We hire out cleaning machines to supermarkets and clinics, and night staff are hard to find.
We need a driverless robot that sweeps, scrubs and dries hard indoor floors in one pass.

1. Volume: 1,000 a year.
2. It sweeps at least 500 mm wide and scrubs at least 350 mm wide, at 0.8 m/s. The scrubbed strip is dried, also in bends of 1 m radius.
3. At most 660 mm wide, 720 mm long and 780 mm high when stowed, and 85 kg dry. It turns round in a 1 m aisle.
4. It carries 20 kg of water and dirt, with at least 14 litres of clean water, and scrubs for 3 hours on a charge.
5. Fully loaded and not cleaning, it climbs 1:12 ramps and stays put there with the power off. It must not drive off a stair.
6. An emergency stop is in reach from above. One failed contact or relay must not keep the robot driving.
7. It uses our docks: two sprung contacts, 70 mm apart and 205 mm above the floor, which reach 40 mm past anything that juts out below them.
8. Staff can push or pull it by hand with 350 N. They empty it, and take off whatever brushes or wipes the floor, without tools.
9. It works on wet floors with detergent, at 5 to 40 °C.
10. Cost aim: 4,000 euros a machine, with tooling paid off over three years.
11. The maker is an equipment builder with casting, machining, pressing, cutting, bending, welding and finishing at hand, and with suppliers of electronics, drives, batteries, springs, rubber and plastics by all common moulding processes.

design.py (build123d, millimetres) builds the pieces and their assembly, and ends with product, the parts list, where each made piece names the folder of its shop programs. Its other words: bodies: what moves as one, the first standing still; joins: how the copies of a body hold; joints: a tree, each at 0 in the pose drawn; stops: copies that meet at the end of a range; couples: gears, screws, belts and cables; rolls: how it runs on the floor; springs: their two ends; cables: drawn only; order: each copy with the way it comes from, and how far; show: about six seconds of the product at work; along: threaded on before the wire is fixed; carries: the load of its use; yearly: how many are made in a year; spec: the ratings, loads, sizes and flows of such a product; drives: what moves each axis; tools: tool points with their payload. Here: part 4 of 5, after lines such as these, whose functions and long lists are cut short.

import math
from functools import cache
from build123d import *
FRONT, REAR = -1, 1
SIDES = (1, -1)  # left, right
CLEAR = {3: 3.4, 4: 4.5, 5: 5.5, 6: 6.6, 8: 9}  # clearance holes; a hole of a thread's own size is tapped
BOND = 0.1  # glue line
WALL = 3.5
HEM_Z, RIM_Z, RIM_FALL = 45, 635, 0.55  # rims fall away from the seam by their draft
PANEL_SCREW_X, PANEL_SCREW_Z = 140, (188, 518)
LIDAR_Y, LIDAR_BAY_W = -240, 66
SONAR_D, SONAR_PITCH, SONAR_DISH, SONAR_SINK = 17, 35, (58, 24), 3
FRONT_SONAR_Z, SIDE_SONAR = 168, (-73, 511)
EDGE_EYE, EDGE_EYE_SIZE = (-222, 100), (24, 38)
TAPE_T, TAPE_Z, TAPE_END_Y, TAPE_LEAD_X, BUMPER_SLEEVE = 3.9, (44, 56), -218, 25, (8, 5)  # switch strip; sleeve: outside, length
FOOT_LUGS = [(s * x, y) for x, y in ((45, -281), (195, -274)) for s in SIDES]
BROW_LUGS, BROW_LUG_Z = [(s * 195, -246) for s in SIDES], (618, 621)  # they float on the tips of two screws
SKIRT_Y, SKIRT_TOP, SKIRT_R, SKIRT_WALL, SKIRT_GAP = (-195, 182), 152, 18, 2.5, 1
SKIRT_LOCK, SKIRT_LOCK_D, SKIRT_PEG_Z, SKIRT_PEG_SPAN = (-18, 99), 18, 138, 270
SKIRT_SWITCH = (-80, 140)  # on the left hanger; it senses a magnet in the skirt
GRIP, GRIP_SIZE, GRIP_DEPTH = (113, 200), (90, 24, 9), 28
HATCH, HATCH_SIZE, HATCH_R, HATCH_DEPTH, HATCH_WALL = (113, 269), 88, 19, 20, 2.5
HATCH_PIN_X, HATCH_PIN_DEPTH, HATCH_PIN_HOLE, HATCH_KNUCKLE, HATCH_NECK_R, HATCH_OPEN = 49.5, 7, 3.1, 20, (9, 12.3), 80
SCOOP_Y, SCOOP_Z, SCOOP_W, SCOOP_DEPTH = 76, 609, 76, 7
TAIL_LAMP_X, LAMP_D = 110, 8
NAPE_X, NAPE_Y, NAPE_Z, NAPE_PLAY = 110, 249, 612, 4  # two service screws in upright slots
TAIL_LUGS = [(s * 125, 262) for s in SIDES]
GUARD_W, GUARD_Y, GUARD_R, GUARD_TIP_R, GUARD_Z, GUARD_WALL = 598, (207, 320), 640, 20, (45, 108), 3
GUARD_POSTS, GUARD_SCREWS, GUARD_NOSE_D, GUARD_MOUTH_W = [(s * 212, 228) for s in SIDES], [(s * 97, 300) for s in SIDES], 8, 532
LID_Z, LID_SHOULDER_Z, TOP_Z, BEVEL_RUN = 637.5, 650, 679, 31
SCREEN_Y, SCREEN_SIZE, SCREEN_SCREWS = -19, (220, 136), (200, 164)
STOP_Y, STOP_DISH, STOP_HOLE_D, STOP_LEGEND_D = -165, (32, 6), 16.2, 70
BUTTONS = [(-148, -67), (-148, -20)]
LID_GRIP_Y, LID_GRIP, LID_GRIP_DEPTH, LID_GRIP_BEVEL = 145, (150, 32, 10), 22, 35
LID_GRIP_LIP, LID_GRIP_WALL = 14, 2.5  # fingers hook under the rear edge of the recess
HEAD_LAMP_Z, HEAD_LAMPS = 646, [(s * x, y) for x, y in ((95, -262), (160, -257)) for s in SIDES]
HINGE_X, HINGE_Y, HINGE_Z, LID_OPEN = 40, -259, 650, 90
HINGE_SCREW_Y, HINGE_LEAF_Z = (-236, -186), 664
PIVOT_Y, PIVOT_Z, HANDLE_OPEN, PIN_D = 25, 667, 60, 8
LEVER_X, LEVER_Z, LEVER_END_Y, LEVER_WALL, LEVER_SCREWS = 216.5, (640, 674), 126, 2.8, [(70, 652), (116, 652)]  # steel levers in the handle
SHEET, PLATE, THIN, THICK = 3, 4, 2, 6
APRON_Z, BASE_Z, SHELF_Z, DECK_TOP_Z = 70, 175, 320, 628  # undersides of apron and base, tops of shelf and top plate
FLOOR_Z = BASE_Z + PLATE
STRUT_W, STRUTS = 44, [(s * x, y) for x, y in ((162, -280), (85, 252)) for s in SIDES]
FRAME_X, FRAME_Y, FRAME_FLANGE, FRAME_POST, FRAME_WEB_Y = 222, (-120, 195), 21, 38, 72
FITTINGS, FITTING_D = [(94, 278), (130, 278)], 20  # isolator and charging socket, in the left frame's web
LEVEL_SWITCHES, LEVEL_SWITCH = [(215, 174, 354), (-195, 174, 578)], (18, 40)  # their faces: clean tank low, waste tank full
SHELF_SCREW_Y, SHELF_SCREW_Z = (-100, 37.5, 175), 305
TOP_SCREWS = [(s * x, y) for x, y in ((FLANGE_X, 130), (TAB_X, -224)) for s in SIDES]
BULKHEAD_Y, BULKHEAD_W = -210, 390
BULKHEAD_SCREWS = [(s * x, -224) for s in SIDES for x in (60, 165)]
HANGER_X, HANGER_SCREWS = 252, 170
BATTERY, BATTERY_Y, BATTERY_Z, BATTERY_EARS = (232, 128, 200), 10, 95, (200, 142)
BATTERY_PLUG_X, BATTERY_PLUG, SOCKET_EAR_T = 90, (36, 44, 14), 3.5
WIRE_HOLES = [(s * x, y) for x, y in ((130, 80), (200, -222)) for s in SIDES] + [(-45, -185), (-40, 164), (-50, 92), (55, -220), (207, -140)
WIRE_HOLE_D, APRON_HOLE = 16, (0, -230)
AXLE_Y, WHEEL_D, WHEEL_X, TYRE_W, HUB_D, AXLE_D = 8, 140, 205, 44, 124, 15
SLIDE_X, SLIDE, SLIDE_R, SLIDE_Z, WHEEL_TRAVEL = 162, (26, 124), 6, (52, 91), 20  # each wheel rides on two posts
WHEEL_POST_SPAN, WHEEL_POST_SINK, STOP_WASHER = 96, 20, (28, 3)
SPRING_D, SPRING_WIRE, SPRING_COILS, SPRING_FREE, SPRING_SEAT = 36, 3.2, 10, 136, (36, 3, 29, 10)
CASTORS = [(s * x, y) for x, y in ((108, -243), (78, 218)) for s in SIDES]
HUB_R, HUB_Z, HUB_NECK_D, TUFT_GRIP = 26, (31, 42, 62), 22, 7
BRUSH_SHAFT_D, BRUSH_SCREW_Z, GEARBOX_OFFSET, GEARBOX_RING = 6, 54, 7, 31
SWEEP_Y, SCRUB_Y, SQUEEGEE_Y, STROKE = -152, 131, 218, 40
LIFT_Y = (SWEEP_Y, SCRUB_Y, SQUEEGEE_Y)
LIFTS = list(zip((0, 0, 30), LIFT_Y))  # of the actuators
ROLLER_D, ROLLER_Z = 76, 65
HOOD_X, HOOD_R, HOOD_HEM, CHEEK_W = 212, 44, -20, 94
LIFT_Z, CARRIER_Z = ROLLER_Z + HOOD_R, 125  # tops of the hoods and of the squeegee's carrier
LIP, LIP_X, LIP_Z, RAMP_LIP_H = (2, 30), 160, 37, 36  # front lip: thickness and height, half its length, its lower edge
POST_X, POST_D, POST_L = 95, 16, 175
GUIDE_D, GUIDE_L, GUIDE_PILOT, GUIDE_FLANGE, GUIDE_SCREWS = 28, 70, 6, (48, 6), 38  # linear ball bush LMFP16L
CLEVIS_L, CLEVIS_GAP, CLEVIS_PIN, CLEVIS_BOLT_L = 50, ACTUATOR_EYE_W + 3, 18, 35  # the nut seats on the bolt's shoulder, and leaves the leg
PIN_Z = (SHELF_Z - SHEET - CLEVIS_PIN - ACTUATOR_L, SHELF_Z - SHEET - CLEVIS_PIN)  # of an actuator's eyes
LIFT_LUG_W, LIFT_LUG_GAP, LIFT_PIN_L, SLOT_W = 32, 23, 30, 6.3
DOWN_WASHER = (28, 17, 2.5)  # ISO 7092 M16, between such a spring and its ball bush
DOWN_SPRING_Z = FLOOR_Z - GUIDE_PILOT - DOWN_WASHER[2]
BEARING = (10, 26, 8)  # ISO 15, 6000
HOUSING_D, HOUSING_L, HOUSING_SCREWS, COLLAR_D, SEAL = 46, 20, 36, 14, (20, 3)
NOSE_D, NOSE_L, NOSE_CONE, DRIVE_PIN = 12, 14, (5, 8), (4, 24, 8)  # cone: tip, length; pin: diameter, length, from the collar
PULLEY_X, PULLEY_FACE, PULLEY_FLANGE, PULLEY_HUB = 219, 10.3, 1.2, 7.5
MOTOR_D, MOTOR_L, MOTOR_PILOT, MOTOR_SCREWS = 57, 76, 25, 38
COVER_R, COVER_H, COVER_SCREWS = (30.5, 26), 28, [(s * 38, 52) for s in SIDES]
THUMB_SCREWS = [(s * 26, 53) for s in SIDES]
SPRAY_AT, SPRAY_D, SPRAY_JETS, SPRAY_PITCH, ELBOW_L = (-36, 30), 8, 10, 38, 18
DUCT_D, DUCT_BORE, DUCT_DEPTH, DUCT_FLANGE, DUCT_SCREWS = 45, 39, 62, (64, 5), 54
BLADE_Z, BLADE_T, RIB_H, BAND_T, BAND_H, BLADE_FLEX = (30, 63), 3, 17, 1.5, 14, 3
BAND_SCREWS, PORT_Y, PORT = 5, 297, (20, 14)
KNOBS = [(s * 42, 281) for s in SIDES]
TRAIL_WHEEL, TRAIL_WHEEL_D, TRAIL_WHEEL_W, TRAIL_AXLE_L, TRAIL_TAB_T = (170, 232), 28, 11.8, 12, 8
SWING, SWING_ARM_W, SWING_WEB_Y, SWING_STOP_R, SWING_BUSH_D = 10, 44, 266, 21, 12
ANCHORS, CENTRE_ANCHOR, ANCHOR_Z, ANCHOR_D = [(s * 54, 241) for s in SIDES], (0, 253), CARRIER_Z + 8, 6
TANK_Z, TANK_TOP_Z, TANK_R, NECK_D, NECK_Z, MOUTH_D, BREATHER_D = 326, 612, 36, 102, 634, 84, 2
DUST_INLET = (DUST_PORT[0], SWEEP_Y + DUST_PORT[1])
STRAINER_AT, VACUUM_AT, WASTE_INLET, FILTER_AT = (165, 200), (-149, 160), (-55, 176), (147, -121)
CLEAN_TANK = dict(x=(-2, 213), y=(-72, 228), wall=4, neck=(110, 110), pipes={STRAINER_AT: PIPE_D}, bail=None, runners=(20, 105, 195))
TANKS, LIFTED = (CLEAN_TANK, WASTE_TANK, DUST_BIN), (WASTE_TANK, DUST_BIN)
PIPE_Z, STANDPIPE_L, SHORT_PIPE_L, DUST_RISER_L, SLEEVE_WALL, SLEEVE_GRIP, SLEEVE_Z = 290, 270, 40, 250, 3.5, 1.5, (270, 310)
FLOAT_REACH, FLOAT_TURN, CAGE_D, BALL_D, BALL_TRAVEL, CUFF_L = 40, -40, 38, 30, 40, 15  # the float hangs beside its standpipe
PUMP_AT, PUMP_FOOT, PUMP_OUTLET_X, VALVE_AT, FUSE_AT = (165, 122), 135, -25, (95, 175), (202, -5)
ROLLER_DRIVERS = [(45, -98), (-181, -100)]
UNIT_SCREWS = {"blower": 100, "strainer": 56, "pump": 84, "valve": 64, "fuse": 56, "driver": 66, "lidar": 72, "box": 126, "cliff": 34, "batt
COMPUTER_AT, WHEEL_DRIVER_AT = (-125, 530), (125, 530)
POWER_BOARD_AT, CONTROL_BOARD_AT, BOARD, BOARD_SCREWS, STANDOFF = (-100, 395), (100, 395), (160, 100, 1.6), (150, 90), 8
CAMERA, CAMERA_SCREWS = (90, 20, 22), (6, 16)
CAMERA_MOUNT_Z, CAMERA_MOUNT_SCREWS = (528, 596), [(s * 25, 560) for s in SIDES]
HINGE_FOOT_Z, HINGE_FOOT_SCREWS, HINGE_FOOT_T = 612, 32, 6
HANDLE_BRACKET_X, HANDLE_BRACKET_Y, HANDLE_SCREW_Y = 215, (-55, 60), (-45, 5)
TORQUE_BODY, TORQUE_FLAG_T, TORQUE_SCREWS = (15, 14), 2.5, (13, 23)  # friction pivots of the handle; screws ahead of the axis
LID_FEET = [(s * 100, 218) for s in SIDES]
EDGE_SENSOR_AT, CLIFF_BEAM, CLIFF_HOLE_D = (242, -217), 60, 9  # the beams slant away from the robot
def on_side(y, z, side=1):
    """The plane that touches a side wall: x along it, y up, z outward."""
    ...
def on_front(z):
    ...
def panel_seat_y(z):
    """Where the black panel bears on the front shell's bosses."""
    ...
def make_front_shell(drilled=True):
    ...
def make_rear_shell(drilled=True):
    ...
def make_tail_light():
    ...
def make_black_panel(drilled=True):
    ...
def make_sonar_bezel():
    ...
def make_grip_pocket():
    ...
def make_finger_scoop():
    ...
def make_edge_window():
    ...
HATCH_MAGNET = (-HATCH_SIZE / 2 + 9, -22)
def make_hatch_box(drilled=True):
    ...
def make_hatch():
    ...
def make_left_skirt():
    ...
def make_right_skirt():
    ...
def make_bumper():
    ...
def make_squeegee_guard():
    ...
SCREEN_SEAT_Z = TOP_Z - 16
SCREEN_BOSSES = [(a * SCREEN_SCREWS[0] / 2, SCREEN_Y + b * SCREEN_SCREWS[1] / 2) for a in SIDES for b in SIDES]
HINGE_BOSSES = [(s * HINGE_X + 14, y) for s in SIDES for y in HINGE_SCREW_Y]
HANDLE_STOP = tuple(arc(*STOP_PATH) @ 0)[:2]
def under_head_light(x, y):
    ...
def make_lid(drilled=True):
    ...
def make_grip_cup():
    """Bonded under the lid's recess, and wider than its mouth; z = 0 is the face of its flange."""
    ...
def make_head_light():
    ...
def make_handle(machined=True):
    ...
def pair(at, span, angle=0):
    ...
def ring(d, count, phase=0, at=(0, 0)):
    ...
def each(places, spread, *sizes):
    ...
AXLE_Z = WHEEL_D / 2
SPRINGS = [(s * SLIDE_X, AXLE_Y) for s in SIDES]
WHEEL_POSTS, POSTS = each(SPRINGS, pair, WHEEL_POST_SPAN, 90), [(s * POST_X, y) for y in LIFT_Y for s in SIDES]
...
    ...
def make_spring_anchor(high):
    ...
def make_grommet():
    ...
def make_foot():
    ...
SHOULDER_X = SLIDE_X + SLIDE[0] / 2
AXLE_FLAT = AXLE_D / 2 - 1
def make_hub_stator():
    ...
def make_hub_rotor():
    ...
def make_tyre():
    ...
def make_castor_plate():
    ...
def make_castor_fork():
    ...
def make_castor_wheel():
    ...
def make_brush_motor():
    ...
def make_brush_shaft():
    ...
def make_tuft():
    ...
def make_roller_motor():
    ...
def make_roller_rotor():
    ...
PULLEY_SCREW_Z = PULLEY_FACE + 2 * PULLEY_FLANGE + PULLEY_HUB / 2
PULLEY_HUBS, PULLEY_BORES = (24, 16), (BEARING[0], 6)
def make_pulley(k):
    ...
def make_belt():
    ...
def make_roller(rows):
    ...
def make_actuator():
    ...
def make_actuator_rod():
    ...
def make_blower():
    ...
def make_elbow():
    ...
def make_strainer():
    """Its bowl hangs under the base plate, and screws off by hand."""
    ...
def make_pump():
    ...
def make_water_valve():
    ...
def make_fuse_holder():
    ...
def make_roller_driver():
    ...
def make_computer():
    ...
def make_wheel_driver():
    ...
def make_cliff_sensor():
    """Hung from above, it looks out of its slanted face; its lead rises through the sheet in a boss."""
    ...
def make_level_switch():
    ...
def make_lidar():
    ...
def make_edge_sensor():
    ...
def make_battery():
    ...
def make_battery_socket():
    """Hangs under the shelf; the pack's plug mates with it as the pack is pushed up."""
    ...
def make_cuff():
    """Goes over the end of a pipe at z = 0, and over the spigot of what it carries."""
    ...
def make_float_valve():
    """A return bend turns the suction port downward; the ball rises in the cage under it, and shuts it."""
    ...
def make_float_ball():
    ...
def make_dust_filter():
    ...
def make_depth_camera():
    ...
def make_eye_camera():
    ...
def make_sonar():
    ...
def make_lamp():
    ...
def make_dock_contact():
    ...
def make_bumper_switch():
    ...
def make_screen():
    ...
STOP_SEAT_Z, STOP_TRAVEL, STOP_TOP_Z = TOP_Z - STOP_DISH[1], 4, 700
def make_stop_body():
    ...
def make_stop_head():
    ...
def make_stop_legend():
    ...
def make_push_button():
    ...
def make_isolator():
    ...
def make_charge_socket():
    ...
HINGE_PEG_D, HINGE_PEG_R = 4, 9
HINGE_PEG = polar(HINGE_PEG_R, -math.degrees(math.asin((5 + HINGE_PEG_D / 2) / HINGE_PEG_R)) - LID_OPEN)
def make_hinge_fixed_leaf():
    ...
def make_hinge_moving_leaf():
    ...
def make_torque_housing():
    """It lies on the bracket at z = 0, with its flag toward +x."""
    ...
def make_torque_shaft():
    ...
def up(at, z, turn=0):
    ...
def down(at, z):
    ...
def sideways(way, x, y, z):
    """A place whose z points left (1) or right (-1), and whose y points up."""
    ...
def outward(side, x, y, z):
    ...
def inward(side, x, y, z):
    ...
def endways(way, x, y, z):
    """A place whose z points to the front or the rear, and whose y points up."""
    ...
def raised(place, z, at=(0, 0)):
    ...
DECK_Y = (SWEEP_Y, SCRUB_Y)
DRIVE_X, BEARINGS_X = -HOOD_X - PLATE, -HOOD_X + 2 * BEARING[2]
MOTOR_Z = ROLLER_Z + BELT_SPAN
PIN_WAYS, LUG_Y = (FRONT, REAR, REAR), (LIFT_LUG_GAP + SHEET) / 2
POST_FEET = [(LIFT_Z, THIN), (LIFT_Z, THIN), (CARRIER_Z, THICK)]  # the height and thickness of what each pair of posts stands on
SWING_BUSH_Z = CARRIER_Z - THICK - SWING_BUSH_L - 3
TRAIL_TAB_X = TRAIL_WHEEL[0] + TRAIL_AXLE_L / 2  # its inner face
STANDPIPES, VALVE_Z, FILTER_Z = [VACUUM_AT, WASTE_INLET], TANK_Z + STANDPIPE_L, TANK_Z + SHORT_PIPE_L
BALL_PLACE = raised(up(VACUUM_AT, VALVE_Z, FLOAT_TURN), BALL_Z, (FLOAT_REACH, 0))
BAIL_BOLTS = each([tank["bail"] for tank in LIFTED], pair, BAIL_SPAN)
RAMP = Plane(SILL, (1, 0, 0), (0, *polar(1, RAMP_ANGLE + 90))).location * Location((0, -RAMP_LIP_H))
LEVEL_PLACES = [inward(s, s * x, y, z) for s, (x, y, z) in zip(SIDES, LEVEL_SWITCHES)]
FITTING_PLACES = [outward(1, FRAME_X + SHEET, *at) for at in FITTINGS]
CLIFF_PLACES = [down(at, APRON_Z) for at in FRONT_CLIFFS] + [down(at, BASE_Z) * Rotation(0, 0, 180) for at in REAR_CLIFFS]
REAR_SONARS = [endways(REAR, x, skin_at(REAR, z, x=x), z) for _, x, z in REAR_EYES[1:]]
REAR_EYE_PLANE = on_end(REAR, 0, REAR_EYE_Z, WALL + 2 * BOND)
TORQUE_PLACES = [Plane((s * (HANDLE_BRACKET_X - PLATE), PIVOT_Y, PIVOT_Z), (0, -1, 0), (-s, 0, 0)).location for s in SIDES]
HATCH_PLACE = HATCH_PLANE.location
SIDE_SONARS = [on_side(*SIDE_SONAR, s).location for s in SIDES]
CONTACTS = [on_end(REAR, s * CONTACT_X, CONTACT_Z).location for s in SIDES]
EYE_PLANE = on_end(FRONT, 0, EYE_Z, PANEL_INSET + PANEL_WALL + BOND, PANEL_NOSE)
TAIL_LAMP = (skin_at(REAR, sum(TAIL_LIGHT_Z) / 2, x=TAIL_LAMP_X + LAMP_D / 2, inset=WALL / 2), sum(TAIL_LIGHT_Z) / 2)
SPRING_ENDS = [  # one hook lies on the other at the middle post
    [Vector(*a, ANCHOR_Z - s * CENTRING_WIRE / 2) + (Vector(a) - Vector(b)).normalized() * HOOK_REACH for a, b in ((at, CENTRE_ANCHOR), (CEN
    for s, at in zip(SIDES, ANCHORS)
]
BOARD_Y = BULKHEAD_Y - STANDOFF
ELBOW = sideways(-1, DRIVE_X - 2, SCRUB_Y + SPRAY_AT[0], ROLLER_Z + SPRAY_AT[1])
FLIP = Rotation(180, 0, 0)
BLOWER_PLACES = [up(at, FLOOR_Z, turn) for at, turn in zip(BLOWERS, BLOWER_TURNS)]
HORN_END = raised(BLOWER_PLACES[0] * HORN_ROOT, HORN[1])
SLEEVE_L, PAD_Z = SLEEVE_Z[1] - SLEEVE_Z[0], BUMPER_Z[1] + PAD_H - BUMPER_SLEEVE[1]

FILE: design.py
NUTS = {  # self-clinching nuts by thread, and by the sheet that they are pressed into
    4: {
        "Apron-1": [up(at, APRON_Z + SHEET) for at in FOOT_LUGS + CLIFF_BOLTS[:4]],
        "Left side frame-1": [down(TOP_SCREWS[0], DECK_TOP_Z - 2 * SHEET)],
        "Right side frame-1": [down(TOP_SCREWS[1], DECK_TOP_Z - 2 * SHEET)],
        "Shelf-1": [down(at, SHELF_Z - SHEET) for at in BULKHEAD_SCREWS],
        "Bulkhead-1": [endways(REAR, x, BULKHEAD_Y + SHEET, z) for x, z in BOX_SCREWS + CAMERA_MOUNT_SCREWS + HINGE_BOLTS] + [down(at, DECK_TOP_Z - 2 * SHEET) for at in TOP_SCREWS[2:]],
        "Top plate-1": [down(at, DECK_TOP_Z - SHEET) for at in BROW_LUGS] + [endways(FRONT, s * NAPE_X, NAPE_Y - SHEET, NAPE_Z) for s in SIDES],
    },
    5: {
        "Apron-1": [up(at, APRON_Z + SHEET) for at in CASTOR_BOLTS[:8]],
        "Castor bridge-1": [up(at, APRON_Z + SHEET) for at in CASTOR_BOLTS[8:]],
        "Left side frame-1": [down(at, DECK_TOP_Z - 2 * SHEET) for at in BRACKET_BOLTS[:2]],
        "Right side frame-1": [down(at, DECK_TOP_Z - 2 * SHEET) for at in BRACKET_BOLTS[2:]],
        "Shelf-1": [inward(s, FRAME_X - SHEET, y, SHELF_SCREW_Z) for s in SIDES for y in SHELF_SCREW_Y],
        **{f"Skirt hanger-{k + 1}": [inward(s, HANGER_X, *SKIRT_LOCK)] for k, s in enumerate(SIDES)},
    },
}

if __name__ == "__main__":
    button, cap, set_screw, tapping = make_button_screw, make_cap_screw, make_set_screw, make_tapping_screw(13)
    strut, grip_bracket, skirt_hanger, guard_post, guard_arm = make_strut(), make_grip_bracket(), make_skirt_hanger(), make_guard_post(), make_guard_arm()
    wheel_slide, wheel_post, spring_seat, wheel_spring = make_wheel_slide(), make_wheel_post(), make_spring_seat(), make_wheel_spring()
    hub_stator, hub_rotor, tyre = make_hub_stator(), make_hub_rotor(), make_tyre()
    castor_plate, castor_fork, castor_wheel = make_castor_plate(), make_castor_fork(), make_castor_wheel()
    brush_motor, brush_shaft, brush_hub, tuft = make_brush_motor(), make_brush_shaft(), make_brush_hub(), make_tuft()
    bearing_housing, drive_stub, cliff_sensor, tank_gasket, bail = make_bearing_housing(), make_drive_stub(), make_cliff_sensor(), make_tank_gasket(), make_bail()
    outer_ring, inner_ring, belt, belt_cover = make_bearing_outer_ring(), make_bearing_inner_ring(), make_belt(), make_belt_cover()
    roller_motor, roller_rotor, roller_pulley, motor_pulley = make_roller_motor(), make_roller_rotor(), make_pulley(0), make_pulley(1)
    guide_post, guide_bush, deck_lug, carrier_lug, shelf_clevis = make_guide_post(), make_guide_bush(), make_deck_lug(), make_carrier_lug(), make_shelf_clevis()
    actuator, actuator_rod, thumb_screw, handle_lever, torque_housing = make_actuator(), make_actuator_rod(), make_thumb_screw(), make_handle_lever(), make_torque_housing()
    scrub_spring, squeegee_spring, lift_pin, trail_axle = make_scrub_spring(), make_squeegee_spring(), make_shoulder_screw(LIFT_PIN_L), make_shoulder_screw(TRAIL_AXLE_L)
    wheel_tab, trail_wheel, star_knob, centring_spring = make_wheel_tab(), make_trail_wheel(), make_star_knob(), make_centring_spring()
    short_pipe, standpipe, pipe_sleeve, tank_cap, blower = make_short_pipe(), make_standpipe(), make_pipe_sleeve(), make_tank_cap(), make_blower()
    roller_driver, standoff, depth_camera, edge_sensor = make_roller_driver(), make_standoff(), make_depth_camera(), make_edge_sensor()
    sonar_bezel, edge_window, grip_pocket, finger_scoop = make_sonar_bezel(), make_edge_window(), make_grip_pocket(), make_finger_scoop()
    fixed_leaf, moving_leaf, handle_pin, skirt_screw = make_hinge_fixed_leaf(), make_hinge_moving_leaf(), make_handle_pin(), make_skirt_screw()
    bearings = [sideways(1, x, y, ROLLER_Z) for y in DECK_Y for x in (-HOOD_X, -HOOD_X + BEARING[2], HOOD_X + PLATE + END_POCKET - BEARING[2])]
    pulleys = [[sideways(-1, -PULLEY_X, y, z) for y in DECK_Y] for z in (ROLLER_Z, MOTOR_Z)]
    clevis_bolts = [endways(REAR, x, y - CLEVIS_BOLT_L / 2, PIN_Z[1]) for x, y in LIFTS]
    lift_pins = [endways(way, x, y - way * LIFT_PIN_L / 2, PIN_Z[0]) for (x, y), way in zip(LIFTS, PIN_WAYS)]
    spring_seats = [up(at, SLIDE_TOP) for at in SPRINGS] + [down(at, BASE_Z) for at in SPRINGS]
    lever_bolts = [inward(s, LEVER_X, *at) for s in SIDES for at in LEVER_SCREWS]
    hinges = [Location((s * HINGE_X, HINGE_Y, HINGE_Z)) for s in SIDES]

    assembly = Compound(children=[
        Location() * make_base_plate(),  # Base plate-1
        Location() * make_apron(),  # Apron-1
        Location() * make_castor_bridge(),  # Castor bridge-1
        *[up(at, APRON_Z + SHEET) * strut for at in STRUTS],  # Strut
        *[up(at, GUARD_Z[1] - GUARD_WALL) * guard_arm for at in GUARD_SCREWS],  # Guard arm
        *[up((0, GRIP[0]), 0, 90 - 90 * s) * grip_bracket for s in SIDES],  # Grip bracket
        up((FRAME_X, FRAME_MIDDLE), 0) * make_left_side_frame(),  # Left side frame-1
        up((-FRAME_X, FRAME_MIDDLE), 0) * make_right_side_frame(),  # Right side frame-1
        *[place * make_clinch_nut(4) for places in NUTS[4].values() for place in places],  # Small clinch nut
        *[place * make_clinch_nut(5) for places in NUTS[5].values() for place in places],  # Large clinch nut
        Location() * make_shelf(),  # Shelf-1
        *[outward(s, FRAME_X + SHEET, y, SHELF_SCREW_Z) * button(5, 8) for s in SIDES for y in SHELF_SCREW_Y],  # Shelf screw
        Location() * make_bulkhead(),  # Bulkhead-1
        *[up(at, SHELF_Z + SHEET) * button(4, 8) for at in BULKHEAD_SCREWS],  # Bulkhead screw
        Location() * make_top_plate(),  # Top plate-1
        *[up(at, DECK_TOP_Z) * button(4, 8) for at in TOP_SCREWS],  # Top screw
        *[up(at, 0) * wheel_slide for at in SPRINGS],  # Wheel slide
        *[up(at, WHEEL_POST_Z[0]) * wheel_post for at in WHEEL_POSTS],  # Wheel post
        *[down(at, SLIDE_Z[0]) * button(6, 30) for at in WHEEL_POSTS],  # Wheel post screw
        *[down(at, BASE_Z) * guide_bush for at in WHEEL_POSTS],  # Wheel bush
        *[down(at, BASE_Z - GUIDE_FLANGE[1]) * button(4, 10) for at in WHEEL_BUSH_BOLTS],  # Wheel bush screw
        *[up(at, WHEEL_POST_Z[1]) * make_washer(STOP_WASHER[0], CLEAR[6], STOP_WASHER[1]) for at in WHEEL_POSTS],  # Stop washer
        *[up(at, WHEEL_POST_Z[1] + STOP_WASHER[1]) * button(6, 12) for at in WHEEL_POSTS],  # Stop screw
        *[place * spring_seat for place in spring_seats],  # Spring seat
        *[raised(place, SPRING_SEAT[1] + SPRING_SEAT[3]) * button(5, 20) for place in spring_seats],  # Seat screw
        *[up(at, SPRING_Z[0]) * wheel_spring for at in SPRINGS],  # Wheel spring
        *[outward(s, SHOULDER_X, AXLE_Y, AXLE_Z) * hub_stator for s in SIDES],  # Hub stator
        *[outward(s, SHOULDER_X, AXLE_Y, AXLE_Z) * hub_rotor for s in SIDES],  # Hub rotor
        *[outward(s, SHOULDER_X, AXLE_Y, AXLE_Z) * tyre for s in SIDES],  # Tyre
        *[down(at, AXLE_Z - AXLE_FLAT - 10) * set_screw(6, 10) for at in each(SPRINGS, pair, AXLE_SCREW_SPAN)],  # Axle screw
        *[up(at, APRON_Z) * castor_plate for at in CASTORS],  # Castor plate
        *[up(at, APRON_Z) * castor_fork for at in CASTORS],  # Castor fork
        *[up(at, APRON_Z) * castor_wheel for at in CASTORS],  # Castor wheel
        *[down(at, APRON_Z - 2) * button(5, 8) for at in CASTOR_BOLTS],  # Castor screw
        *[up(at, APRON_Z + SHEET) * brush_motor for at in BRUSHES],  # Brush motor
        *[up(at, APRON_Z + SHEET) * brush_shaft for at in BRUSHES],  # Brush shaft
        *[down(at, APRON_Z) * button(3, 6) for at in GEARBOX_SCREWS],  # Gearbox screw
        *[up(at, 0) * brush_hub for at in BRUSHES],  # Brush hub
        *[up(at, HUB_Z[2] - HUB_BORE[1] - MAGNET_SEAT[1]) * make_pin(6, 3) for at in BRUSHES],  # Brush magnet
        *[endways(REAR, x, y + BRUSH_SHAFT_D / 2 + 7.5, BRUSH_SCREW_Z) * set_screw(4, 8) for x, y in BRUSHES],  # Brush screw
        *[up(at, 0) * seat * tuft for at in BRUSHES for seat in TUFT_SEATS],  # Tuft
        up(LIFTS[0], ROLLER_Z) * make_sweep_hood(),  # Sweep hood-1
        up(LIFTS[1], ROLLER_Z) * make_scrub_hood(),  # Scrub hood-1
        up((DRIVE_X, SWEEP_Y), ROLLER_Z) * make_sweep_drive_cheek(),  # Sweep drive cheek-1
        up((DRIVE_X, SCRUB_Y), ROLLER_Z) * make_drive_cheek(),  # Drive cheek-1
        up((HOOD_X, SWEEP_Y), ROLLER_Z) * make_sweep_service_cheek(),  # Sweep service cheek-1
        up((HOOD_X, SCRUB_Y), ROLLER_Z) * make_service_cheek(),  # Service cheek-1
        endways(FRONT, 0, SWEEP_Y - HOOD_R, LIP_Z) * make_hood_lip(),  # Hood lip-1
        up(LIFTS[0], ROLLER_Z) * make_sweep_pan(),  # Sweep pan-1
        RAMP * make_ramp_lip(),  # Ramp lip-1
        up(LIFTS[0], ROLLER_Z) * make_litter_tray(),  # Litter tray-1
        up(DUST_INLET, LIFT_Z) * make_dust_tube(),  # Dust tube-1
        up(DUST_INLET, FLOOR_Z) * make_dust_duct(),  # Dust duct-1
        *[up(at, FLOOR_Z + DUCT_FLANGE[1]) * button(4, 10) for at in pair(DUST_INLET, DUCT_SCREWS, 90)],  # Duct screw
        Plane((HOOD_X, SCRUB_Y + SPRAY_AT[0], ROLLER_Z + SPRAY_AT[1]), -Vector(0, *SPRAY_AT), (-1, 0, 0)).location * make_spray_tube(),  # Spray tube-1
        ELBOW * make_elbow(),  # Elbow-1
        *[sideways(1, -HOOD_X, y, ROLLER_Z) * bearing_housing for y in DECK_Y],  # Bearing housing
        *[sideways(-1, DRIVE_X, y + dy, ROLLER_Z + dz) * button(4, 12) for y in DECK_Y for dy, dz in HOUSING_BOLTS],  # Housing screw
        *[sideways(1, HOUSING_L - SEAL[1] - HOOD_X, y, ROLLER_Z) * make_washer(SEAL[0] + 0.1, COLLAR_D, SEAL[1]) for y in DECK_Y],  # Shaft seal
        *[place * outer_ring for place in bearings],  # Outer ring
        *[place * inner_ring for place in bearings],  # Inner ring
        *[sideways(1, BEARINGS_X, y, ROLLER_Z) * drive_stub for y in DECK_Y],  # Drive stub
        *[endways(REAR, ROLLER_X[0] + DRIVE_PIN[2], y - DRIVE_PIN[1] / 2, ROLLER_Z) * make_pin(*DRIVE_PIN[:2]) for y in DECK_Y],  # Drive pin
        *[sideways(-1, -HOOD_X, y, ROLLER_Z) * make_washer(COLLAR_D, BEARING[0] + 0.2, PULLEY_X - HOOD_X) for y in DECK_Y],  # Pulley spacer
        *[place * roller_pulley for place in pulleys[0]],  # Roller pulley
        *[place * motor_pulley for place in pulleys[1]],  # Motor pulley
        *[up((-PULLEY_X - PULLEY_SCREW_Z, y), z + d / 2 + 5) * set_screw(4, 5) for z, d in zip((ROLLER_Z, MOTOR_Z), PULLEY_BORES) for y in DECK_Y],  # Pulley screw
        *[raised(place, PULLEY_FLANGE + PULLEY_FACE / 2) * belt for place in pulleys[0]],  # Belt
        *[sideways(1, -HOOD_X, y, MOTOR_Z) * roller_motor for y in DECK_Y],  # Roller motor
        *[sideways(1, -HOOD_X, y, MOTOR_Z) * roller_rotor for y in DECK_Y],  # Roller rotor
        *[sideways(-1, DRIVE_X, y + dy, ROLLER_Z + dz) * button(4, 10) for y in DECK_Y for dy, dz in MOTOR_BOLTS],  # Motor screw
        *[sideways(-1, DRIVE_X, y, ROLLER_Z) * belt_cover for y in DECK_Y],  # Belt cover
        *[sideways(-1, DRIVE_X - THIN, y + dy, ROLLER_Z + dz) * button(4, 6) for y in DECK_Y for dy, dz in COVER_SCREWS],  # Cover screw
        sideways(1, ROLLER_X[0], SWEEP_Y, ROLLER_Z) * make_roller(8),  # Sweep roller-1
        sideways(1, ROLLER_X[0], SCRUB_Y, ROLLER_Z) * make_roller(16),  # Scrub roller-1
        sideways(1, HOOD_X + PLATE, SWEEP_Y, ROLLER_Z) * make_sweep_end_plate(),  # Sweep end plate-1
        sideways(1, HOOD_X + PLATE, SCRUB_Y, ROLLER_Z) * make_scrub_end_plate(),  # Scrub end plate-1
        *[sideways(1, HOOD_X + PLATE + END_PLATE_T, y + dy, ROLLER_Z + dz) * thumb_screw for y in DECK_Y for dy, dz in THUMB_SCREWS],  # Thumb screw
        *[up(at, POST_FEET[k // 2][0]) * guide_post for k, at in enumerate(POSTS)],  # Guide post
        *[down((s * POST_X, y), z - t) * button(6, 12) for y, (z, t) in zip(LIFT_Y, POST_FEET) for s in SIDES],  # Post screw
        *[up(at, LIFT_Z) * scrub_spring for at in POSTS[2:4]],  # Scrub spring
        *[up(at, CARRIER_Z) * squeegee_spring for at in POSTS[4:]],  # Squeegee spring
        *[up(at, DOWN_SPRING_Z) * make_washer(*DOWN_WASHER) for at in POSTS[2:]],  # Seat washer
        *[up(at, FLOOR_Z) * guide_bush for at in POSTS],  # Guide bush
        *[up(at, FLOOR_Z + GUIDE_FLANGE[1]) * button(4, 10) for at in BUSH_BOLTS],  # Bush screw
        *[up(at, LIFT_Z) * deck_lug for at in each(LIFTS[:2], pair, 2 * LUG_Y, 90)],  # Deck lug
        *[up(at, CARRIER_Z) * carrier_lug for at in pair(LIFTS[2], 2 * LUG_Y, 90)],  # Carrier lug
        *[place * lift_pin for place in lift_pins],  # Lift pin
        *[place * FLIP * make_flange_nut() for place in lift_pins],  # Lift nut
        *[down(at, SHELF_Z - SHEET) * shelf_clevis for at in LIFTS],  # Shelf clevis
        *[place * make_shoulder_screw(CLEVIS_BOLT_L) for place in clevis_bolts],  # Clevis bolt
        *[place * FLIP * make_flange_nut() for place in clevis_bolts],  # Clevis nut
        *[up(at, PIN_Z[1], turn) * actuator for at, turn in zip(LIFTS, (0, 0, 180))],  # Actuator
        *[up(at, PIN_Z[0]) * actuator_rod for at in LIFTS],  # Actuator rod
        Location() * make_carrier(),  # Carrier-1
        Location() * make_swing_arm(),  # Swing arm-1
        up(SWING_AT, SWING_BUSH_Z) * make_swing_bush(),  # Swing bush-1
        *[up(SWING_AT, z) * make_washer(26, SWING_BUSH_D + 0.2, THRUST_T) for z in (SWING_ARM_TOP, SWING_BUSH_Z + 3)],  # Thrust washer
        down(SWING_AT, SWING_BUSH_Z) * button(6, 20),  # Swing screw-1
        down(SWING_STOP, CARRIER_Z - THICK) * cap(6, 6),  # Swing stop-1
        *[up(at, CARRIER_Z) * make_spring_anchor(ANCHOR_Z - CARRIER_Z) for at in ANCHORS],  # Short anchor
        up(CENTRE_ANCHOR, SWING_ARM_TOP) * make_spring_anchor(ANCHOR_Z - SWING_ARM_TOP),  # Long anchor-1
        *[Plane(a, x_dir=(b - a).cross(Vector(0, 0, 1)), z_dir=b - a).location * centring_spring for a, b in SPRING_ENDS],  # Centring spring
        Location() * make_squeegee_plate(),  # Squeegee plate-1
        Location() * make_front_rib(),  # Front rib-1
        Location() * make_rear_rib(),  # Rear rib-1
        Location() * make_front_blade(),  # Front blade-1
        Location() * make_rear_blade(),  # Rear blade-1
        Location() * make_front_band(),  # Front band-1
        Location() * make_rear_band(),  # Rear band-1
        *[plane.location * button(4, 10) for way in (FRONT, REAR) for plane in band_planes(way, BLADE_T + BAND_T)],  # Band screw
        up((0, PORT_Y), SQUEEGEE_TOP) * make_hose_spigot(),  # Hose spigot-1
        *[up((s * (TRAIL_TAB_X + TRAIL_TAB_T / 2), TRAIL_WHEEL[1]), 0) * wheel_tab for s in SIDES],  # Wheel tab
        *[outward(s, TRAIL_WHEEL[0] - TRAIL_WHEEL_W / 2, TRAIL_WHEEL[1], TRAIL_AXLE_Z) * trail_wheel for s in SIDES],  # Trail wheel
        *[inward(s, TRAIL_TAB_X, TRAIL_WHEEL[1], TRAIL_AXLE_Z) * trail_axle for s in SIDES],  # Trail axle
        *[up(at, SQUEEGEE_TOP) * make_weld_stud() for at in KNOBS],  # Weld stud
        *[up(at, SQUEEGEE_TOP + PLATE) * star_knob for at in KNOBS],  # Star knob
        Location() * make_clean_tank(),  # Clean tank-1
        Location() * make_waste_tank(),  # Waste tank-1
        Location() * make_dust_bin(),  # Dust bin-1
        Location() * make_drip_tray(),  # Drip tray-1
        *[up(at, DRIP_FLOOR_Z) * tank_gasket for at in (STRAINER_AT, *STANDPIPES, FILTER_AT)],  # Tank gasket
        up(DUST_INLET, DRIP_FLOOR_Z) * make_dust_gasket(),  # Dust gasket-1
        *[place * short_pipe for place in (up(STRAINER_AT, PIPE_Z), up(FILTER_AT, TANK_Z))],  # Short pipe
        *[up(at, TANK_Z) * standpipe for at in STANDPIPES],  # Standpipe
        up(DUST_INLET, TANK_Z) * make_dust_riser(),  # Dust riser-1
        *[place * pipe_sleeve for place in (*[up(at, SLEEVE_Z[0]) for at in (STRAINER_AT, *BLOWERS)], raised(HORN_END, 1 - SLEEVE_L / 2))],  # Pipe sleeve
        up(DUST_INLET, SLEEVE_Z[0]) * make_dust_sleeve(),  # Dust sleeve-1
        raised(HORN_END, 2) * make_exhaust_pipe(),  # Exhaust pipe-1
        up(CLEAN_TANK["neck"], NECK_Z) * make_filler_cap(),  # Filler cap-1
        *[up(tank["neck"], NECK_Z) * tank_cap for tank in LIFTED],  # Tank cap
        *[up(at, TANK_TOP_Z) * make_rivet_nut() for at in BAIL_BOLTS],  # Rivet nut
        *[up(tank["bail"], TANK_TOP_Z + 1) * bail for tank in LIFTED],  # Tank handle
        *[up(at, TANK_TOP_Z + 6) * button(5, 20) for at in BAIL_BOLTS],  # Tank handle screw
        up(VACUUM_AT, VALVE_Z, FLOAT_TURN) * make_float_valve(),  # Float valve-1
        BALL_PLACE * make_float_ball(),  # Float ball-1
        up(FILTER_AT, FILTER_Z) * make_dust_filter(),  # Dust filter-1
        up(VACUUM_AT, VALVE_Z) * make_cuff(),  # Float spigot-1
        up(FILTER_AT, FILTER_Z) * make_cuff(),  # Filter spigot-1
        *[place * make_level_switch() for place in LEVEL_PLACES],  # Level switch
        *[way(s, x, y, z) * make_nut(LEVEL_SWITCH[0], 24, 4) for s, (_, y, z) in zip(SIDES, LEVEL_SWITCHES) for way, x in ((inward, FRAME_X), (outward, FRAME_X + SHEET))],  # Level nut
        *[place * blower for place in BLOWER_PLACES],  # Blower
        up(STRAINER_AT, FLOOR_Z) * make_strainer(),  # Strainer-1
        up(PUMP_AT, FLOOR_Z) * make_pump(),  # Pump-1
        up(VALVE_AT, FLOOR_Z) * make_water_valve(),  # Water valve-1
        up(FUSE_AT, FLOOR_Z) * make_fuse_holder(),  # Main fuse-1
        *[up(at, FLOOR_Z) * roller_driver for at in ROLLER_DRIVERS],  # Roller driver
        up((0, LIDAR_Y), FLOOR_Z) * make_lidar(),  # Lidar-1
        *[up(at, FLOOR_Z + THIN) * button(4, 6) for at in UNIT_BOLTS],  # Unit screw
        *[place * make_grommet() for place in (*[up(at, FLOOR_Z) for at in WIRE_HOLES], up(APRON_HOLE, APRON_Z + SHEET))],  # Grommet
        up((0, BATTERY_Y), BATTERY_Z) * make_battery(),  # Battery-1
        *[down(at, BASE_Z - SHEET) * button(4, 8) for at in BATTERY_SCREWS],  # Battery screw
        down((BATTERY_PLUG_X, BATTERY_Y), SHELF_Z - SHEET) * make_battery_socket(),  # Battery socket-1
        *[down(at, SHELF_Z - SHEET - SOCKET_EAR_T) * button(4, 6) for at in SOCKET_BOLTS],  # Socket screw
        *[place * cliff_sensor for place in CLIFF_PLACES],  # Cliff sensor

        *[raised(place, THIN, at) * button(4, 8) for place in CLIFF_PLACES for at in pair((0, 0), UNIT_SCREWS["cliff"])],  # Cliff screw
        *[up((s * EDGE_SENSOR_AT[0], EDGE_SENSOR_AT[1]), APRON_Z + SHEET) * edge_sensor for s in SIDES],  # Edge sensor
        *[down((s * EDGE_SENSOR_AT[0], EDGE_SENSOR_AT[1]), APRON_Z) * button(4, 8) for s in SIDES],  # Edge screw
        endways(FRONT, COMPUTER_AT[0], BULKHEAD_Y, COMPUTER_AT[1]) * make_computer(),  # Computer-1
        endways(FRONT, WHEEL_DRIVER_AT[0], BULKHEAD_Y, WHEEL_DRIVER_AT[1]) * make_wheel_driver(),  # Wheel driver-1
        *[endways(FRONT, x, BULKHEAD_Y - THIN, z) * button(4, 8) for x, z in BOX_SCREWS + CAMERA_MOUNT_SCREWS],  # Bay screw
        *[endways(FRONT, x, BULKHEAD_Y, z) * standoff for x, z in STANDOFFS],  # Standoff
        endways(FRONT, POWER_BOARD_AT[0], BOARD_Y, POWER_BOARD_AT[1]) * make_power_board(),  # Power board-1
        endways(FRONT, CONTROL_BOARD_AT[0], BOARD_Y, CONTROL_BOARD_AT[1]) * make_control_board(),  # Control board-1
        *[endways(FRONT, x, BOARD_Y - BOARD[2], z) * button(3, 6) for x, z in STANDOFFS],  # Board screw
        Location() * make_camera_mount(),  # Camera mount-1
        *[plane.location * depth_camera for plane in CAMERA_PLANES],  # Depth camera
        *[outward(s, CAMERA[0] / 2 + THIN, y, z) * button(3, 6) for s in SIDES for y, z in CAMERA_BOLTS],  # Camera screw
        Location() * make_front_shell(),  # Front shell-1
        *[up(at, DECK_TOP_Z) * button(4, 16) for at in BROW_LUGS],  # Brow screw
        Location() * make_black_panel(),  # Black panel-1
        *[endways(REAR, s * PANEL_SCREW_X, panel_seat_y(z) + 2, z) * tapping for z in PANEL_SCREW_Z for s in SIDES],  # Panel screw
        *[plane.location * make_eye_camera() for plane in (EYE_PLANE, REAR_EYE_PLANE)],  # Eye camera
        *[place * sonar_bezel for place in SIDE_SONARS],  # Sonar bezel
        *[raised(place, -SONAR_SINK, at) * make_sonar() for place in (*SIDE_SONARS, on_front(FRONT_SONAR_Z).location) for at in pair((0, 0), SONAR_PITCH)],  # Sonar
        *[on_side(*EDGE_EYE, s).location * edge_window for s in SIDES],  # Edge window
        Location() * make_bumper(),  # Bumper-1
        Location() * make_bumper_switch(),  # Bumper switch-1
        *[up(at, PAD_Z) * make_washer(BUMPER_SLEEVE[0], 4.3, BUMPER_SLEEVE[1]) for at in FOOT_LUGS],  # Bumper sleeve
        *[down(at, PAD_Z) * make_washer(12, 4.3, 1) for at in FOOT_LUGS],  # Bumper washer
        *[down(at, PAD_Z - 1) * button(4, 16) for at in FOOT_LUGS],  # Bumper screw
        Location() * make_rear_shell(),  # Rear shell-1
        *[endways(REAR, s * NAPE_X, NAPE_Y + 3, NAPE_Z) * button(4, 8) for s in SIDES],  # Nape screw
        *[down(at, BASE_Z - 3) * button(4, 8) for at in TAIL_LUGS],  # Tail screw
        *[place * make_sonar() for place in REAR_SONARS],  # Rear sonar
        Location() * make_tail_light(),  # Tail light-1
        *[endways(REAR, s * TAIL_LAMP_X, *TAIL_LAMP) * make_lamp() for s in SIDES],  # Tail lamp
        *[on_side(*GRIP, s).location * grip_pocket for s in SIDES],  # Grip pocket
        *[on_side(SCOOP_Y, RIM_Z, s).location * finger_scoop for s in SIDES],  # Finger scoop
        *[place * make_dock_contact() for place in CONTACTS],  # Dock contact
        *[raised(place, -WALL - 2.1) * make_nut(12, 14, 2) for place in CONTACTS],  # Contact nut
        HATCH_PLACE * make_hatch_box(),  # Hatch box-1
        HATCH_PLACE * make_hatch(),  # Hatch-1
        *[raised(HATCH_PLACE, -HATCH_PIN_DEPTH, (HATCH_PIN_X, s * (HATCH_KNUCKLE - 2))) * Rotation(-90 * s, 0, 0) * make_pin(3, 30) for s in SIDES],  # Hatch pin
        *[raised(HATCH_PLACE, -HATCH_WALL - z, HATCH_MAGNET) * make_pin(6, 3) for z in (3, 6)],  # Magnet
        FITTING_PLACES[0] * make_isolator(),  # Isolator-1
        FITTING_PLACES[1] * make_charge_socket(),  # Charging socket-1
        *[raised(place, -SHEET - 3) * make_nut(FITTING_D, 24, 3) for place in FITTING_PLACES],  # Fitting nut
        Location() * make_squeegee_guard(),  # Squeegee guard-1
        *[up(at, GUARD_Z[1]) * guard_post for at in GUARD_POSTS],  # Guard post
        *[up(at, FLOOR_Z) * button(5, 12) for at in GUARD_POSTS],  # Guard post screw
        *[down(at, GUARD_Z[1] - GUARD_NOSE_L) * make_washer(15, 5.3, 1) for at in GUARD_POSTS],  # Guard washer
        *[down(at, GUARD_Z[1] - GUARD_NOSE_L - 1) * button(5, 10) for at in GUARD_POSTS],  # Guard washer screw
        *[up(at, GUARD_Z[1]) * thumb_screw for at in GUARD_SCREWS],  # Guard screw
        *[up((s * HANGER_X, SKIRT_LOCK[0]), 0, 90 - 90 * s) * skirt_hanger for s in SIDES],  # Skirt hanger
        *[down(at, BASE_Z - SHEET) * button(4, 8) for at in HANGER_BOLTS],  # Hanger screw
        Location() * make_left_skirt(),  # Left skirt-1
        Location() * make_right_skirt(),  # Right skirt-1
        outward(1, HANGER_X + SHEET + SKIRT_WALL, *SKIRT_LOCK) * make_skirt_knob(),  # Skirt knob-1
        outward(-1, HANGER_X + SHEET + SKIRT_WALL, *SKIRT_LOCK) * skirt_screw,  # Skirt screw-1
        outward(1, HANGER_X + SHEET, *SKIRT_SWITCH) * make_skirt_switch(),  # Skirt switch-1
        raised(outward(1, HANGER_X + SHEET, *SKIRT_SWITCH), -SHEET - 2) * make_nut(12, 14, 2),  # Switch nut-1
        raised(on_side(*SKIRT_SWITCH).location, -SKIRT_WALL - BOND - 3) * make_pin(6, 3),  # Skirt magnet-1
        Location() * make_left_handle_bracket(),  # Left handle bracket-1
        Location() * make_right_handle_bracket(),  # Right handle bracket-1
        *[up(at, DECK_TOP_Z + PLATE) * button(5, 12) for at in BRACKET_BOLTS],  # Bracket screw
        *[inward(s, LEVER_X, *HANDLE_STOP) * handle_pin for s in SIDES],  # Handle pin
        *[up((s * (LEVER_X + THICK / 2), 0), 0) * handle_lever for s in SIDES],  # Handle lever
        *[place * button(5, 20) for place in lever_bolts],  # Lever screw
        *[raised(place, -THICK - LEVER_WALL - 0.03) * FLIP * make_flange_nut() for place in lever_bolts],  # Lever nut
        *[place * torque_housing for place in TORQUE_PLACES],  # Pivot housing
        *[inward(s, HANDLE_BRACKET_X - PLATE, PIVOT_Y, PIVOT_Z) * make_torque_shaft() for s in SIDES],  # Pivot shaft
        *[inward(s, HANDLE_BRACKET_X - PLATE - TORQUE_FLAG_T, *at) * button(4, 6) for s in SIDES for at in TORQUE_BOLTS],  # Pivot screw
        Location() * make_handle(),  # Handle-1
        *[down(at, DECK_TOP_Z) * make_foot() for at in LID_FEET],  # Lid buffer
        *[place * fixed_leaf for place in hinges],  # Fixed leaf
        *[place * moving_leaf for place in hinges],  # Moving leaf
        *[place * sideways(-1, 8, *HINGE_PEG) * make_pin(HINGE_PEG_D, 16) for place in hinges],  # Hinge peg
        *[endways(FRONT, x, BULKHEAD_Y - HINGE_FOOT_T, z) * button(4, 12) for x, z in HINGE_BOLTS],  # Hinge screw
        *[down(at, HINGE_LEAF_Z - 3) * tapping for at in HINGE_BOSSES],  # Leaf screw
        Location() * make_lid(),  # Lid-1
        up((0, LID_GRIP_Y + LID_GRIP_LIP / 2), TOP_Z - WALL - BOND) * make_grip_cup(),  # Grip cup-1
        Location() * make_head_light(),  # Head light-1
        *[up(at, under_head_light(*at) - LAMP_D / 2 - 0.8) * make_lamp() for at in HEAD_LAMPS],  # Head lamp
        up((0, SCREEN_Y), 0) * make_screen(),  # Screen-1
        *[down(at, SCREEN_SEAT_Z - 1.5) * tapping for at in SCREEN_BOSSES],  # Screen screw
        *[up(at, TOP_Z) * make_push_button() for at in BUTTONS],  # Push button
        *[up(at, TOP_Z - WALL - 3) * make_nut(19, 22, 3) for at in BUTTONS],  # Button nut
        up((0, STOP_Y), STOP_SEAT_Z) * make_stop_body(),  # Stop body-1
        up((0, STOP_Y), STOP_SEAT_Z) * make_stop_head(),  # Stop head-1
        up((0, STOP_Y), STOP_SEAT_Z - WALL - 2.5) * make_nut(16, 19, 2.5),  # Stop nut-1
        up((0, STOP_Y), TOP_Z) * make_stop_legend(),  # Stop legend-1
    ])


# ---------------------------------------------------------------- the product
def c(name, *numbers):
    """Copies of a piece by their numbers; the first, if none is given."""
    return [f"{name}-{n}" for n in numbers or (1,)]


def first(name, count, start=1):
    return c(name, *range(start, start + count))


def nth(name, k, size=1):
    """The k-th set of so many copies, counted from 0."""
    return first(name, size, k * size + 1)


def made(material, finish, *names, **words):
    return {name: {"folder": name.lower().replace(" ", "_"), "material": material, "finish": finish, **words} for name in names}


def standard(size, *names):
    return {name: {"bought": size} for name in names}


def unit(name, material, finish, grams, *threads, **words):
    return {"bought": name, "material": material, "finish": finish, "grams": grams, **({"threads": list(threads)} if threads else {}), **words}


PITCH = {3: 0.5, 4: 0.7, 5: 0.8, 6: 1, 8: 1.25, 12: 1, 16: 1, 18: 1, 19: 1, 20: 1.5}


def thread(male, d, start, end):
    start, end = [p if isinstance(p, tuple) else (0, 0, p) for p in (start, end)]
    return {"male": male, "d": d, "pitch": PITCH[d], "from": list(start), "to": list(end)}


def tapped(d, places, depth):
    return [thread(False, d, (*at, 0), (*at, depth)) for at in places]


STEEL, STAINLESS, FREE_STAINLESS = "mild steel S235", "stainless steel 304", "stainless steel 303"
ALUMINIUM, SHEET_ALUMINIUM, ACETAL = "aluminium 6061-T6", "aluminium 5052-H32", "acetal (POM)"
WHITE, BLACK, COAT = "#f1f1f3 plastic", "#17171a plastic", "dark grey paint"
HUB_MOTOR = "brushless hub motor 5.5 inch 24 V 150 W with encoder, 8 N m spring-applied brake, bearings and tyre"
CASTOR = "swivel castor 50 mm, polyurethane, 40 kg"
GEAR_MOTOR = "gear motor 37 mm 24 V 12 W 160 rpm"
ROLLER_MOTOR = "brushless motor 57 mm 24 V 105 W 3000 rpm with Hall sensors"
ACTUATOR = "linear actuator 24 V 15 W 300 N, 40 mm stroke, self-locking, with end switches"
SEALED_BEARING = "sealed stainless ball bearing S6000-2RS"
BALL_BUSH = "sealed stainless linear ball bush LMFP16L, 16 x 28 x 70, piloted flange"
FLOAT_VALVE = "ball float shut-off, 30 mm ball in a cage under a return bend, 25 mm rubber cuff"
DUST_FILTER = "pleated filter cartridge 42 x 245, 25 mm rubber cuff"
TORQUE_HINGE, TORQUE_PIVOT = "torque hinge 2 N m", "torque hinge 4 N m, with a flag and an 8 mm flatted pivot"
STOP_BUTTON = "emergency stop button 16 mm, 2 NC, 24 V 3 A"
SHAFT_STEEL = "hardened shaft steel"

pieces = {
    **made("ABS", WHITE, "Front shell", "Rear shell", "Lid", "Left skirt", "Right skirt", "Hatch", "Sonar bezel", "Finger scoop", "Grip cup"),
    **made("ABS", "#d9d9de plastic", "Squeegee guard"),
    **made("ABS", BLACK, "Grip pocket", "Hatch box", "Belt cover", "Drip tray", "Litter tray"),
    **made("PC-ABS", BLACK, "Black panel"),
    **made("PC", "#e4e4dc plastic", "Head light", "Tail light"),
    **made("PC", BLACK, "Edge window"),
    **made("PA6-GF30", BLACK, "Handle"),
    **made("PA6-GF30", "#3a3f3d plastic", "Sweep end plate", "Scrub end plate"),
    **made("TPU", "black rubber", "Bumper"),
    **made("TPE", "black rubber", "Tank cap", "Filler cap"),
    **made("foam", "black rubber", "Tank gasket", "Dust gasket"),  # soft EPDM with closed cells
    **made("HDPE", "#c9ced2 plastic", "Clean tank", "Waste tank", "Dust bin", "Short pipe", "Standpipe", "Dust riser", "Exhaust pipe"),
    **made("rubber NR", "#c8323c rubber", "Front blade", "Rear blade"),
    **made("rubber CR", "black rubber", "Hood lip", "Ramp lip"),
    **made(STEEL, COAT, "Base plate", "Apron", "Castor bridge", "Strut", "Guard arm", "Grip bracket", "Left side frame", "Right side frame"),
    **made(STEEL, COAT, "Shelf", "Shelf clevis", "Skirt hanger"),
    **made("high-strength steel S460MC", "zinc steel", "Left handle bracket", "Right handle bracket"),
    **made(STEEL, "zinc steel", "Handle lever", "Handle pin"),
    **made(SHEET_ALUMINIUM, "aluminium", "Bulkhead", "Top plate", "Camera mount"),
    **made(STAINLESS, "stainless steel", "Sweep hood", "Scrub hood", "Drive cheek", "Service cheek", "Hose spigot", "Dust tube", "Spray tube", "Carrier", "Swing arm"),
    **made(STAINLESS, "stainless steel", "Sweep drive cheek", "Sweep service cheek", "Sweep pan", "Deck lug", "Carrier lug", "Scrub spring", "Squeegee spring"),
    **made(STAINLESS, "stainless steel", "Squeegee plate", "Front rib", "Rear rib", "Front band", "Rear band", "Wheel tab", "Centring spring"),
    **made(FREE_STAINLESS, "stainless steel", "Drive stub", "Swing bush"),
    **made(SHAFT_STEEL, "chrome", "Guide post", "Wheel post"),
    **made(ALUMINIUM, "aluminium", "Wheel slide", "Spring seat", "Bearing housing", "Guard post"),
    **made(ACETAL, BLACK, "Brush hub", "Trail wheel", "Dust duct"),
    **made("spring steel", "zinc steel", "Wheel spring"),
    **made("FR4", "green plastic", "Power board", "Control board"),
    **standard("CLINCH M4", "Small clinch nut"),
    **standard("CLINCH M5", "Large clinch nut"),
    **standard("ISO7380 M3x6", "Gearbox screw", "Board screw", "Camera screw"),
    **standard("ISO7380 M4x6 A2", "Cover screw", "Unit screw", "Socket screw", "Pivot screw"),
    **standard("ISO7380 M4x8", "Bulkhead screw", "Top screw", "Edge screw", "Nape screw", "Tail screw"),
    **standard("ISO7380 M4x8", "Cliff screw", "Bay screw", "Battery screw", "Hanger screw"),
    **standard("ISO7380 M4x10 A2", "Motor screw", "Bush screw", "Wheel bush screw", "Duct screw", "Band screw"),
    **standard("ISO7380 M4x12 A2", "Housing screw", "Hinge screw"),
    **standard("ISO7380 M4x16", "Bumper screw", "Brow screw"),
    **standard("ISO7380 M5x8", "Shelf screw", "Castor screw"),
    **standard("ISO7380 M5x10", "Guard washer screw"),
    **standard("ISO7380 M5x12", "Guard post screw", "Bracket screw"),
    **standard("ISO7380 M5x20 A2", "Seat screw", "Tank handle screw", "Lever screw"),
    **standard("ISO7380 M6x12 A2", "Stop screw", "Post screw"),
    **standard("ISO7380 M6x20 A2", "Swing screw"),
    **standard("ISO7380 M6x30 A2", "Wheel post screw"),
    **standard("ISO4762 M6x6 A2", "Swing stop"),
    **standard("ISO4026 M4x5", "Pulley screw"),
    **standard("ISO4026 M4x8", "Brush screw"),
    **standard("ISO4026 M6x10", "Axle screw"),
    **standard("TAPPING 3.5x13", "Panel screw", "Leaf screw", "Screen screw"),
    **standard("ISO2338 3x30", "Hatch pin"),
    **standard("ISO2338 4x16", "Hinge peg"),
    "Drive pin": {"bought": "ISO2338 4x24", "material": STAINLESS},
    **standard("MAGNET 6x3", "Magnet", "Brush magnet", "Skirt magnet"),
    **standard("FOOT 12x9.5", "Lid buffer"),
    "Outer ring": unit(SEALED_BEARING, "stainless steel 420", "stainless steel", 12),
    "Inner ring": unit(SEALED_BEARING, "stainless steel 420", "stainless steel", 7),
    "Shaft seal": unit("rotary shaft seal 14 x 20 x 3, NBR", "rubber NBR", "black rubber", 1),
    "Guide bush": unit(BALL_BUSH, "stainless steel 420", "stainless steel", 190),
    "Wheel bush": unit(BALL_BUSH, "stainless steel 420", "stainless steel", 190),
    "Grommet": unit("push-in cable grommet 16 x 14", "rubber EPDM", "black rubber", 1),
    "Lift nut": unit("flanged lock nut M5, ISO 7043, stainless A2", STAINLESS, "stainless steel", 2, thread(False, 5, 0, 6.2)),
    "Clevis nut": unit("flanged lock nut M5, ISO 7043, stainless A2", STAINLESS, "stainless steel", 2, thread(False, 5, 0, 6.2)),
    "Lever nut": unit("flanged lock nut M5, ISO 7043, stainless A2", STAINLESS, "stainless steel", 2, thread(False, 5, 0, 6.2)),
    "Rivet nut": unit("closed-end rivet nut M5, flat head, stainless A2", STAINLESS, "stainless steel", 3, thread(False, 5, -7, -16), set=True),
    "Tank handle": unit("bridge handle 120 mm, for M5 screws", "PA6-GF30", BLACK, 30),
    "Seat washer": unit("small washer ISO 7092 M16, 28 x 2.5, stainless A2", STAINLESS, "stainless steel", 8),
    "Stop washer": unit("thick washer M6, 28 x 3", "steel", "zinc steel", 14),
    "Guard washer": unit("large washer ISO 7093 M5, 15 x 1", "steel", "zinc steel", 1.2),
    "Bumper washer": unit("large washer ISO 7093 M4, 12 x 1", "steel", "zinc steel", 0.8),
    "Bumper sleeve": unit("aluminium round spacer M4 x 5, plain, outside 8", "aluminium", "aluminium", 0.5),
    "Pulley spacer": unit("spacer sleeve 10.2 x 14 x 7", STAINLESS, "stainless steel", 4),
    "Thrust washer": unit("polymer thrust washer 12.2 x 26 x 3", ACETAL, "white plastic", 2),
    "Standoff": unit("hexagon standoff M3 x 8, male and female", "brass", "brass", 2, thread(True, 3, 0, -6), thread(False, 3, STANDOFF, 2)),
    "Thumb screw": unit("knurled thumb screw M4 x 8", STAINLESS, "stainless steel", 8, thread(True, 4, 0, -8)),
    "Guard screw": unit("knurled thumb screw M4 x 8", STAINLESS, "stainless steel", 8, thread(True, 4, 0, -8)),
    "Skirt screw": unit("coin-slot panel screw M5 x 8", STAINLESS, "blackened steel", 20, thread(True, 5, 0, -8)),
    "Skirt knob": unit("knurled knob 16.5 x 23 with M5 x 8 stud", "PA6-GF30", BLACK, 9, thread(True, 5, 0, -8)),
    "Skirt switch": unit("sealed magnetic guard switch M12 x 16, two contacts that close within 8 mm of a magnet, 24 V", "PBT-GF30", BLACK, 12, thread(True, 12, 0, -16)),
    "Switch nut": unit("thin panel nut M12x1", "brass", "brass", 1, thread(False, 12, 0, 2)),
    "Star knob": unit("star knob 25, M5 threaded bush, DIN 6336", "PA6-GF30", BLACK, 6, thread(False, 5, 0, 9)),
    "Weld stud": unit("weld stud M5 x 12, ISO 13918 PT, stainless A2", STAINLESS, "stainless steel", 1.6, thread(True, 5, 2, 12)),
    "Trail axle": unit("shoulder screw 6 x 12, M5, ISO 7379, stainless A2", STAINLESS, "stainless steel", 6, thread(True, 5, -2.4, -9.5)),
    "Lift pin": unit("shoulder screw 6 x 30, M5, ISO 7379, stainless A2", STAINLESS, "stainless steel", 10, thread(True, 5, -2.4, -9.5)),
    "Clevis bolt": unit("shoulder screw 6 x 35, M5, ISO 7379, stainless A2", STAINLESS, "stainless steel", 11, thread(True, 5, -2.4, -9.5)),
    "Short anchor": unit("spring anchor post M6 x 15", STAINLESS, "stainless steel", 5, thread(True, ANCHOR_D, 0, -PLATE)),
    "Long anchor": unit("spring anchor post M6 x 25", STAINLESS, "stainless steel", 7, thread(True, ANCHOR_D, 0, -PLATE)),
    "Contact nut": unit("thin panel nut M12x1", "brass", "brass", 1, thread(False, 12, 0, 2)),
    "Stop nut": unit("thin panel nut M16x1", "brass", "brass", 2, thread(False, 16, 0, 2.5)),
    "Level nut": unit("thin panel nut M18x1", "brass", "brass", 6, thread(False, 18, 0, 4)),
    "Button nut": unit("thin panel nut M19x1", "brass", "brass", 3, thread(False, 19, 0, 3)),
    "Fitting nut": unit("thin panel nut M20x1.5", "brass", "brass", 4, thread(False, 20, 0, 3)),
    "Hub stator": unit(HUB_MOTOR, "steel", "steel", 1650),
    "Hub rotor": unit(HUB_MOTOR, "aluminium", "aluminium", 1100),
    "Tyre": unit(HUB_MOTOR, "polyurethane", "#3c3c3e plastic", 180),
    "Castor plate": unit(CASTOR, "steel", "zinc steel", 80),
    "Castor fork": unit(CASTOR, "steel", "zinc steel", 90),
    "Castor wheel": unit(CASTOR, "polyurethane", BLACK, 45),
    "Brush motor": unit(GEAR_MOTOR, "steel", "zinc steel", 220, *tapped(3, ring(GEARBOX_RING, 3, 90, (0, GEARBOX_OFFSET)), 5)),
    "Brush shaft": unit(GEAR_MOTOR, "steel", "steel", 7),
    "Tuft": unit("tuft of nylon bristles 3.5 x 66", "PA6", BLACK, 0.5),
    "Roller motor": unit(ROLLER_MOTOR, "aluminium", "black paint", 600, *tapped(4, ring(MOTOR_SCREWS, 4, 45), 8)),
    "Roller rotor": unit(ROLLER_MOTOR, "steel", "steel", 200),
    "Roller pulley": unit("timing pulley HTD 3M, 56 teeth, 9 wide, bore 10", "aluminium", "aluminium", 75, thread(False, 4, (0, PULLEY_HUBS[0] / 2, PULLEY_SCREW_Z), (0, PULLEY_BORES[0] / 2, PULLEY_SCREW_Z))),
    "Motor pulley": unit("timing pulley HTD 3M, 14 teeth, 9 wide, bore 6", "aluminium", "aluminium", 8, thread(False, 4, (0, PULLEY_HUBS[1] / 2, PULLEY_SCREW_Z), (0, PULLEY_BORES[1] / 2, PULLEY_SCREW_Z))),
    "Belt": unit("timing belt HTD 258-3M-9", "rubber", "black rubber", 6),
    "Sweep roller": unit("roller brush 76 x 400, stiff nylon on a PP core", "PP", "#2b2b2e plastic", 380),
    "Scrub roller": unit("roller brush 76 x 400, dense nylon on a PP core", "PP", "#55595e plastic", 450),
    "Actuator": unit(ACTUATOR, "aluminium", "aluminium", 520),
    "Actuator rod": unit(ACTUATOR, "stainless steel", "stainless steel", 80),
    "Pipe sleeve": unit("EPDM hose sleeve 23.5 x 32 x 40", "rubber EPDM", "black rubber", 15),
    "Dust sleeve": unit("EPDM hose sleeve 36.5 x 45 x 40", "rubber EPDM", "black rubber", 24),
    "Elbow": unit("push-in reducing elbow, 8 to 6 mm", "PA6", BLACK, 6),
    "Float valve": unit(FLOAT_VALVE, "PP", "grey plastic", 28),
    "Float ball": unit(FLOAT_VALVE, "PP", "white plastic", 7),  # hollow
    "Float spigot": unit(FLOAT_VALVE, "rubber EPDM", "black rubber", 5),
    "Dust filter": unit(DUST_FILTER, "PP", "white plastic", 120),
    "Filter spigot": unit(DUST_FILTER, "rubber EPDM", "black rubber", 5),
    "Blower": unit("brushless bypass blower 24 V 200 W with driver", "PA6-GF30", BLACK, 620),
    "Strainer": unit("bowl strainer, 25 mm inlet, 6 mm push-in outlet", "PP", "grey plastic", 90),
    "Level switch": unit("capacitive level switch M18 x 40, 5 to 24 V, senses through 12 mm", "PBT-GF30", BLACK, 20, thread(True, 18, 0, -LEVEL_SWITCH[1])),
    "Pump": unit("diaphragm pump 24 V 12 W 1 l/min, 6 mm push-in ports", "PP", BLACK, 280),
    "Water valve": unit("solenoid water valve 24 V 4 W, 6 mm push-in ports", "PP", BLACK, 90),
    "Main fuse": unit("bolt-down fuse 50 A in its holder", "PA6", BLACK, 50),
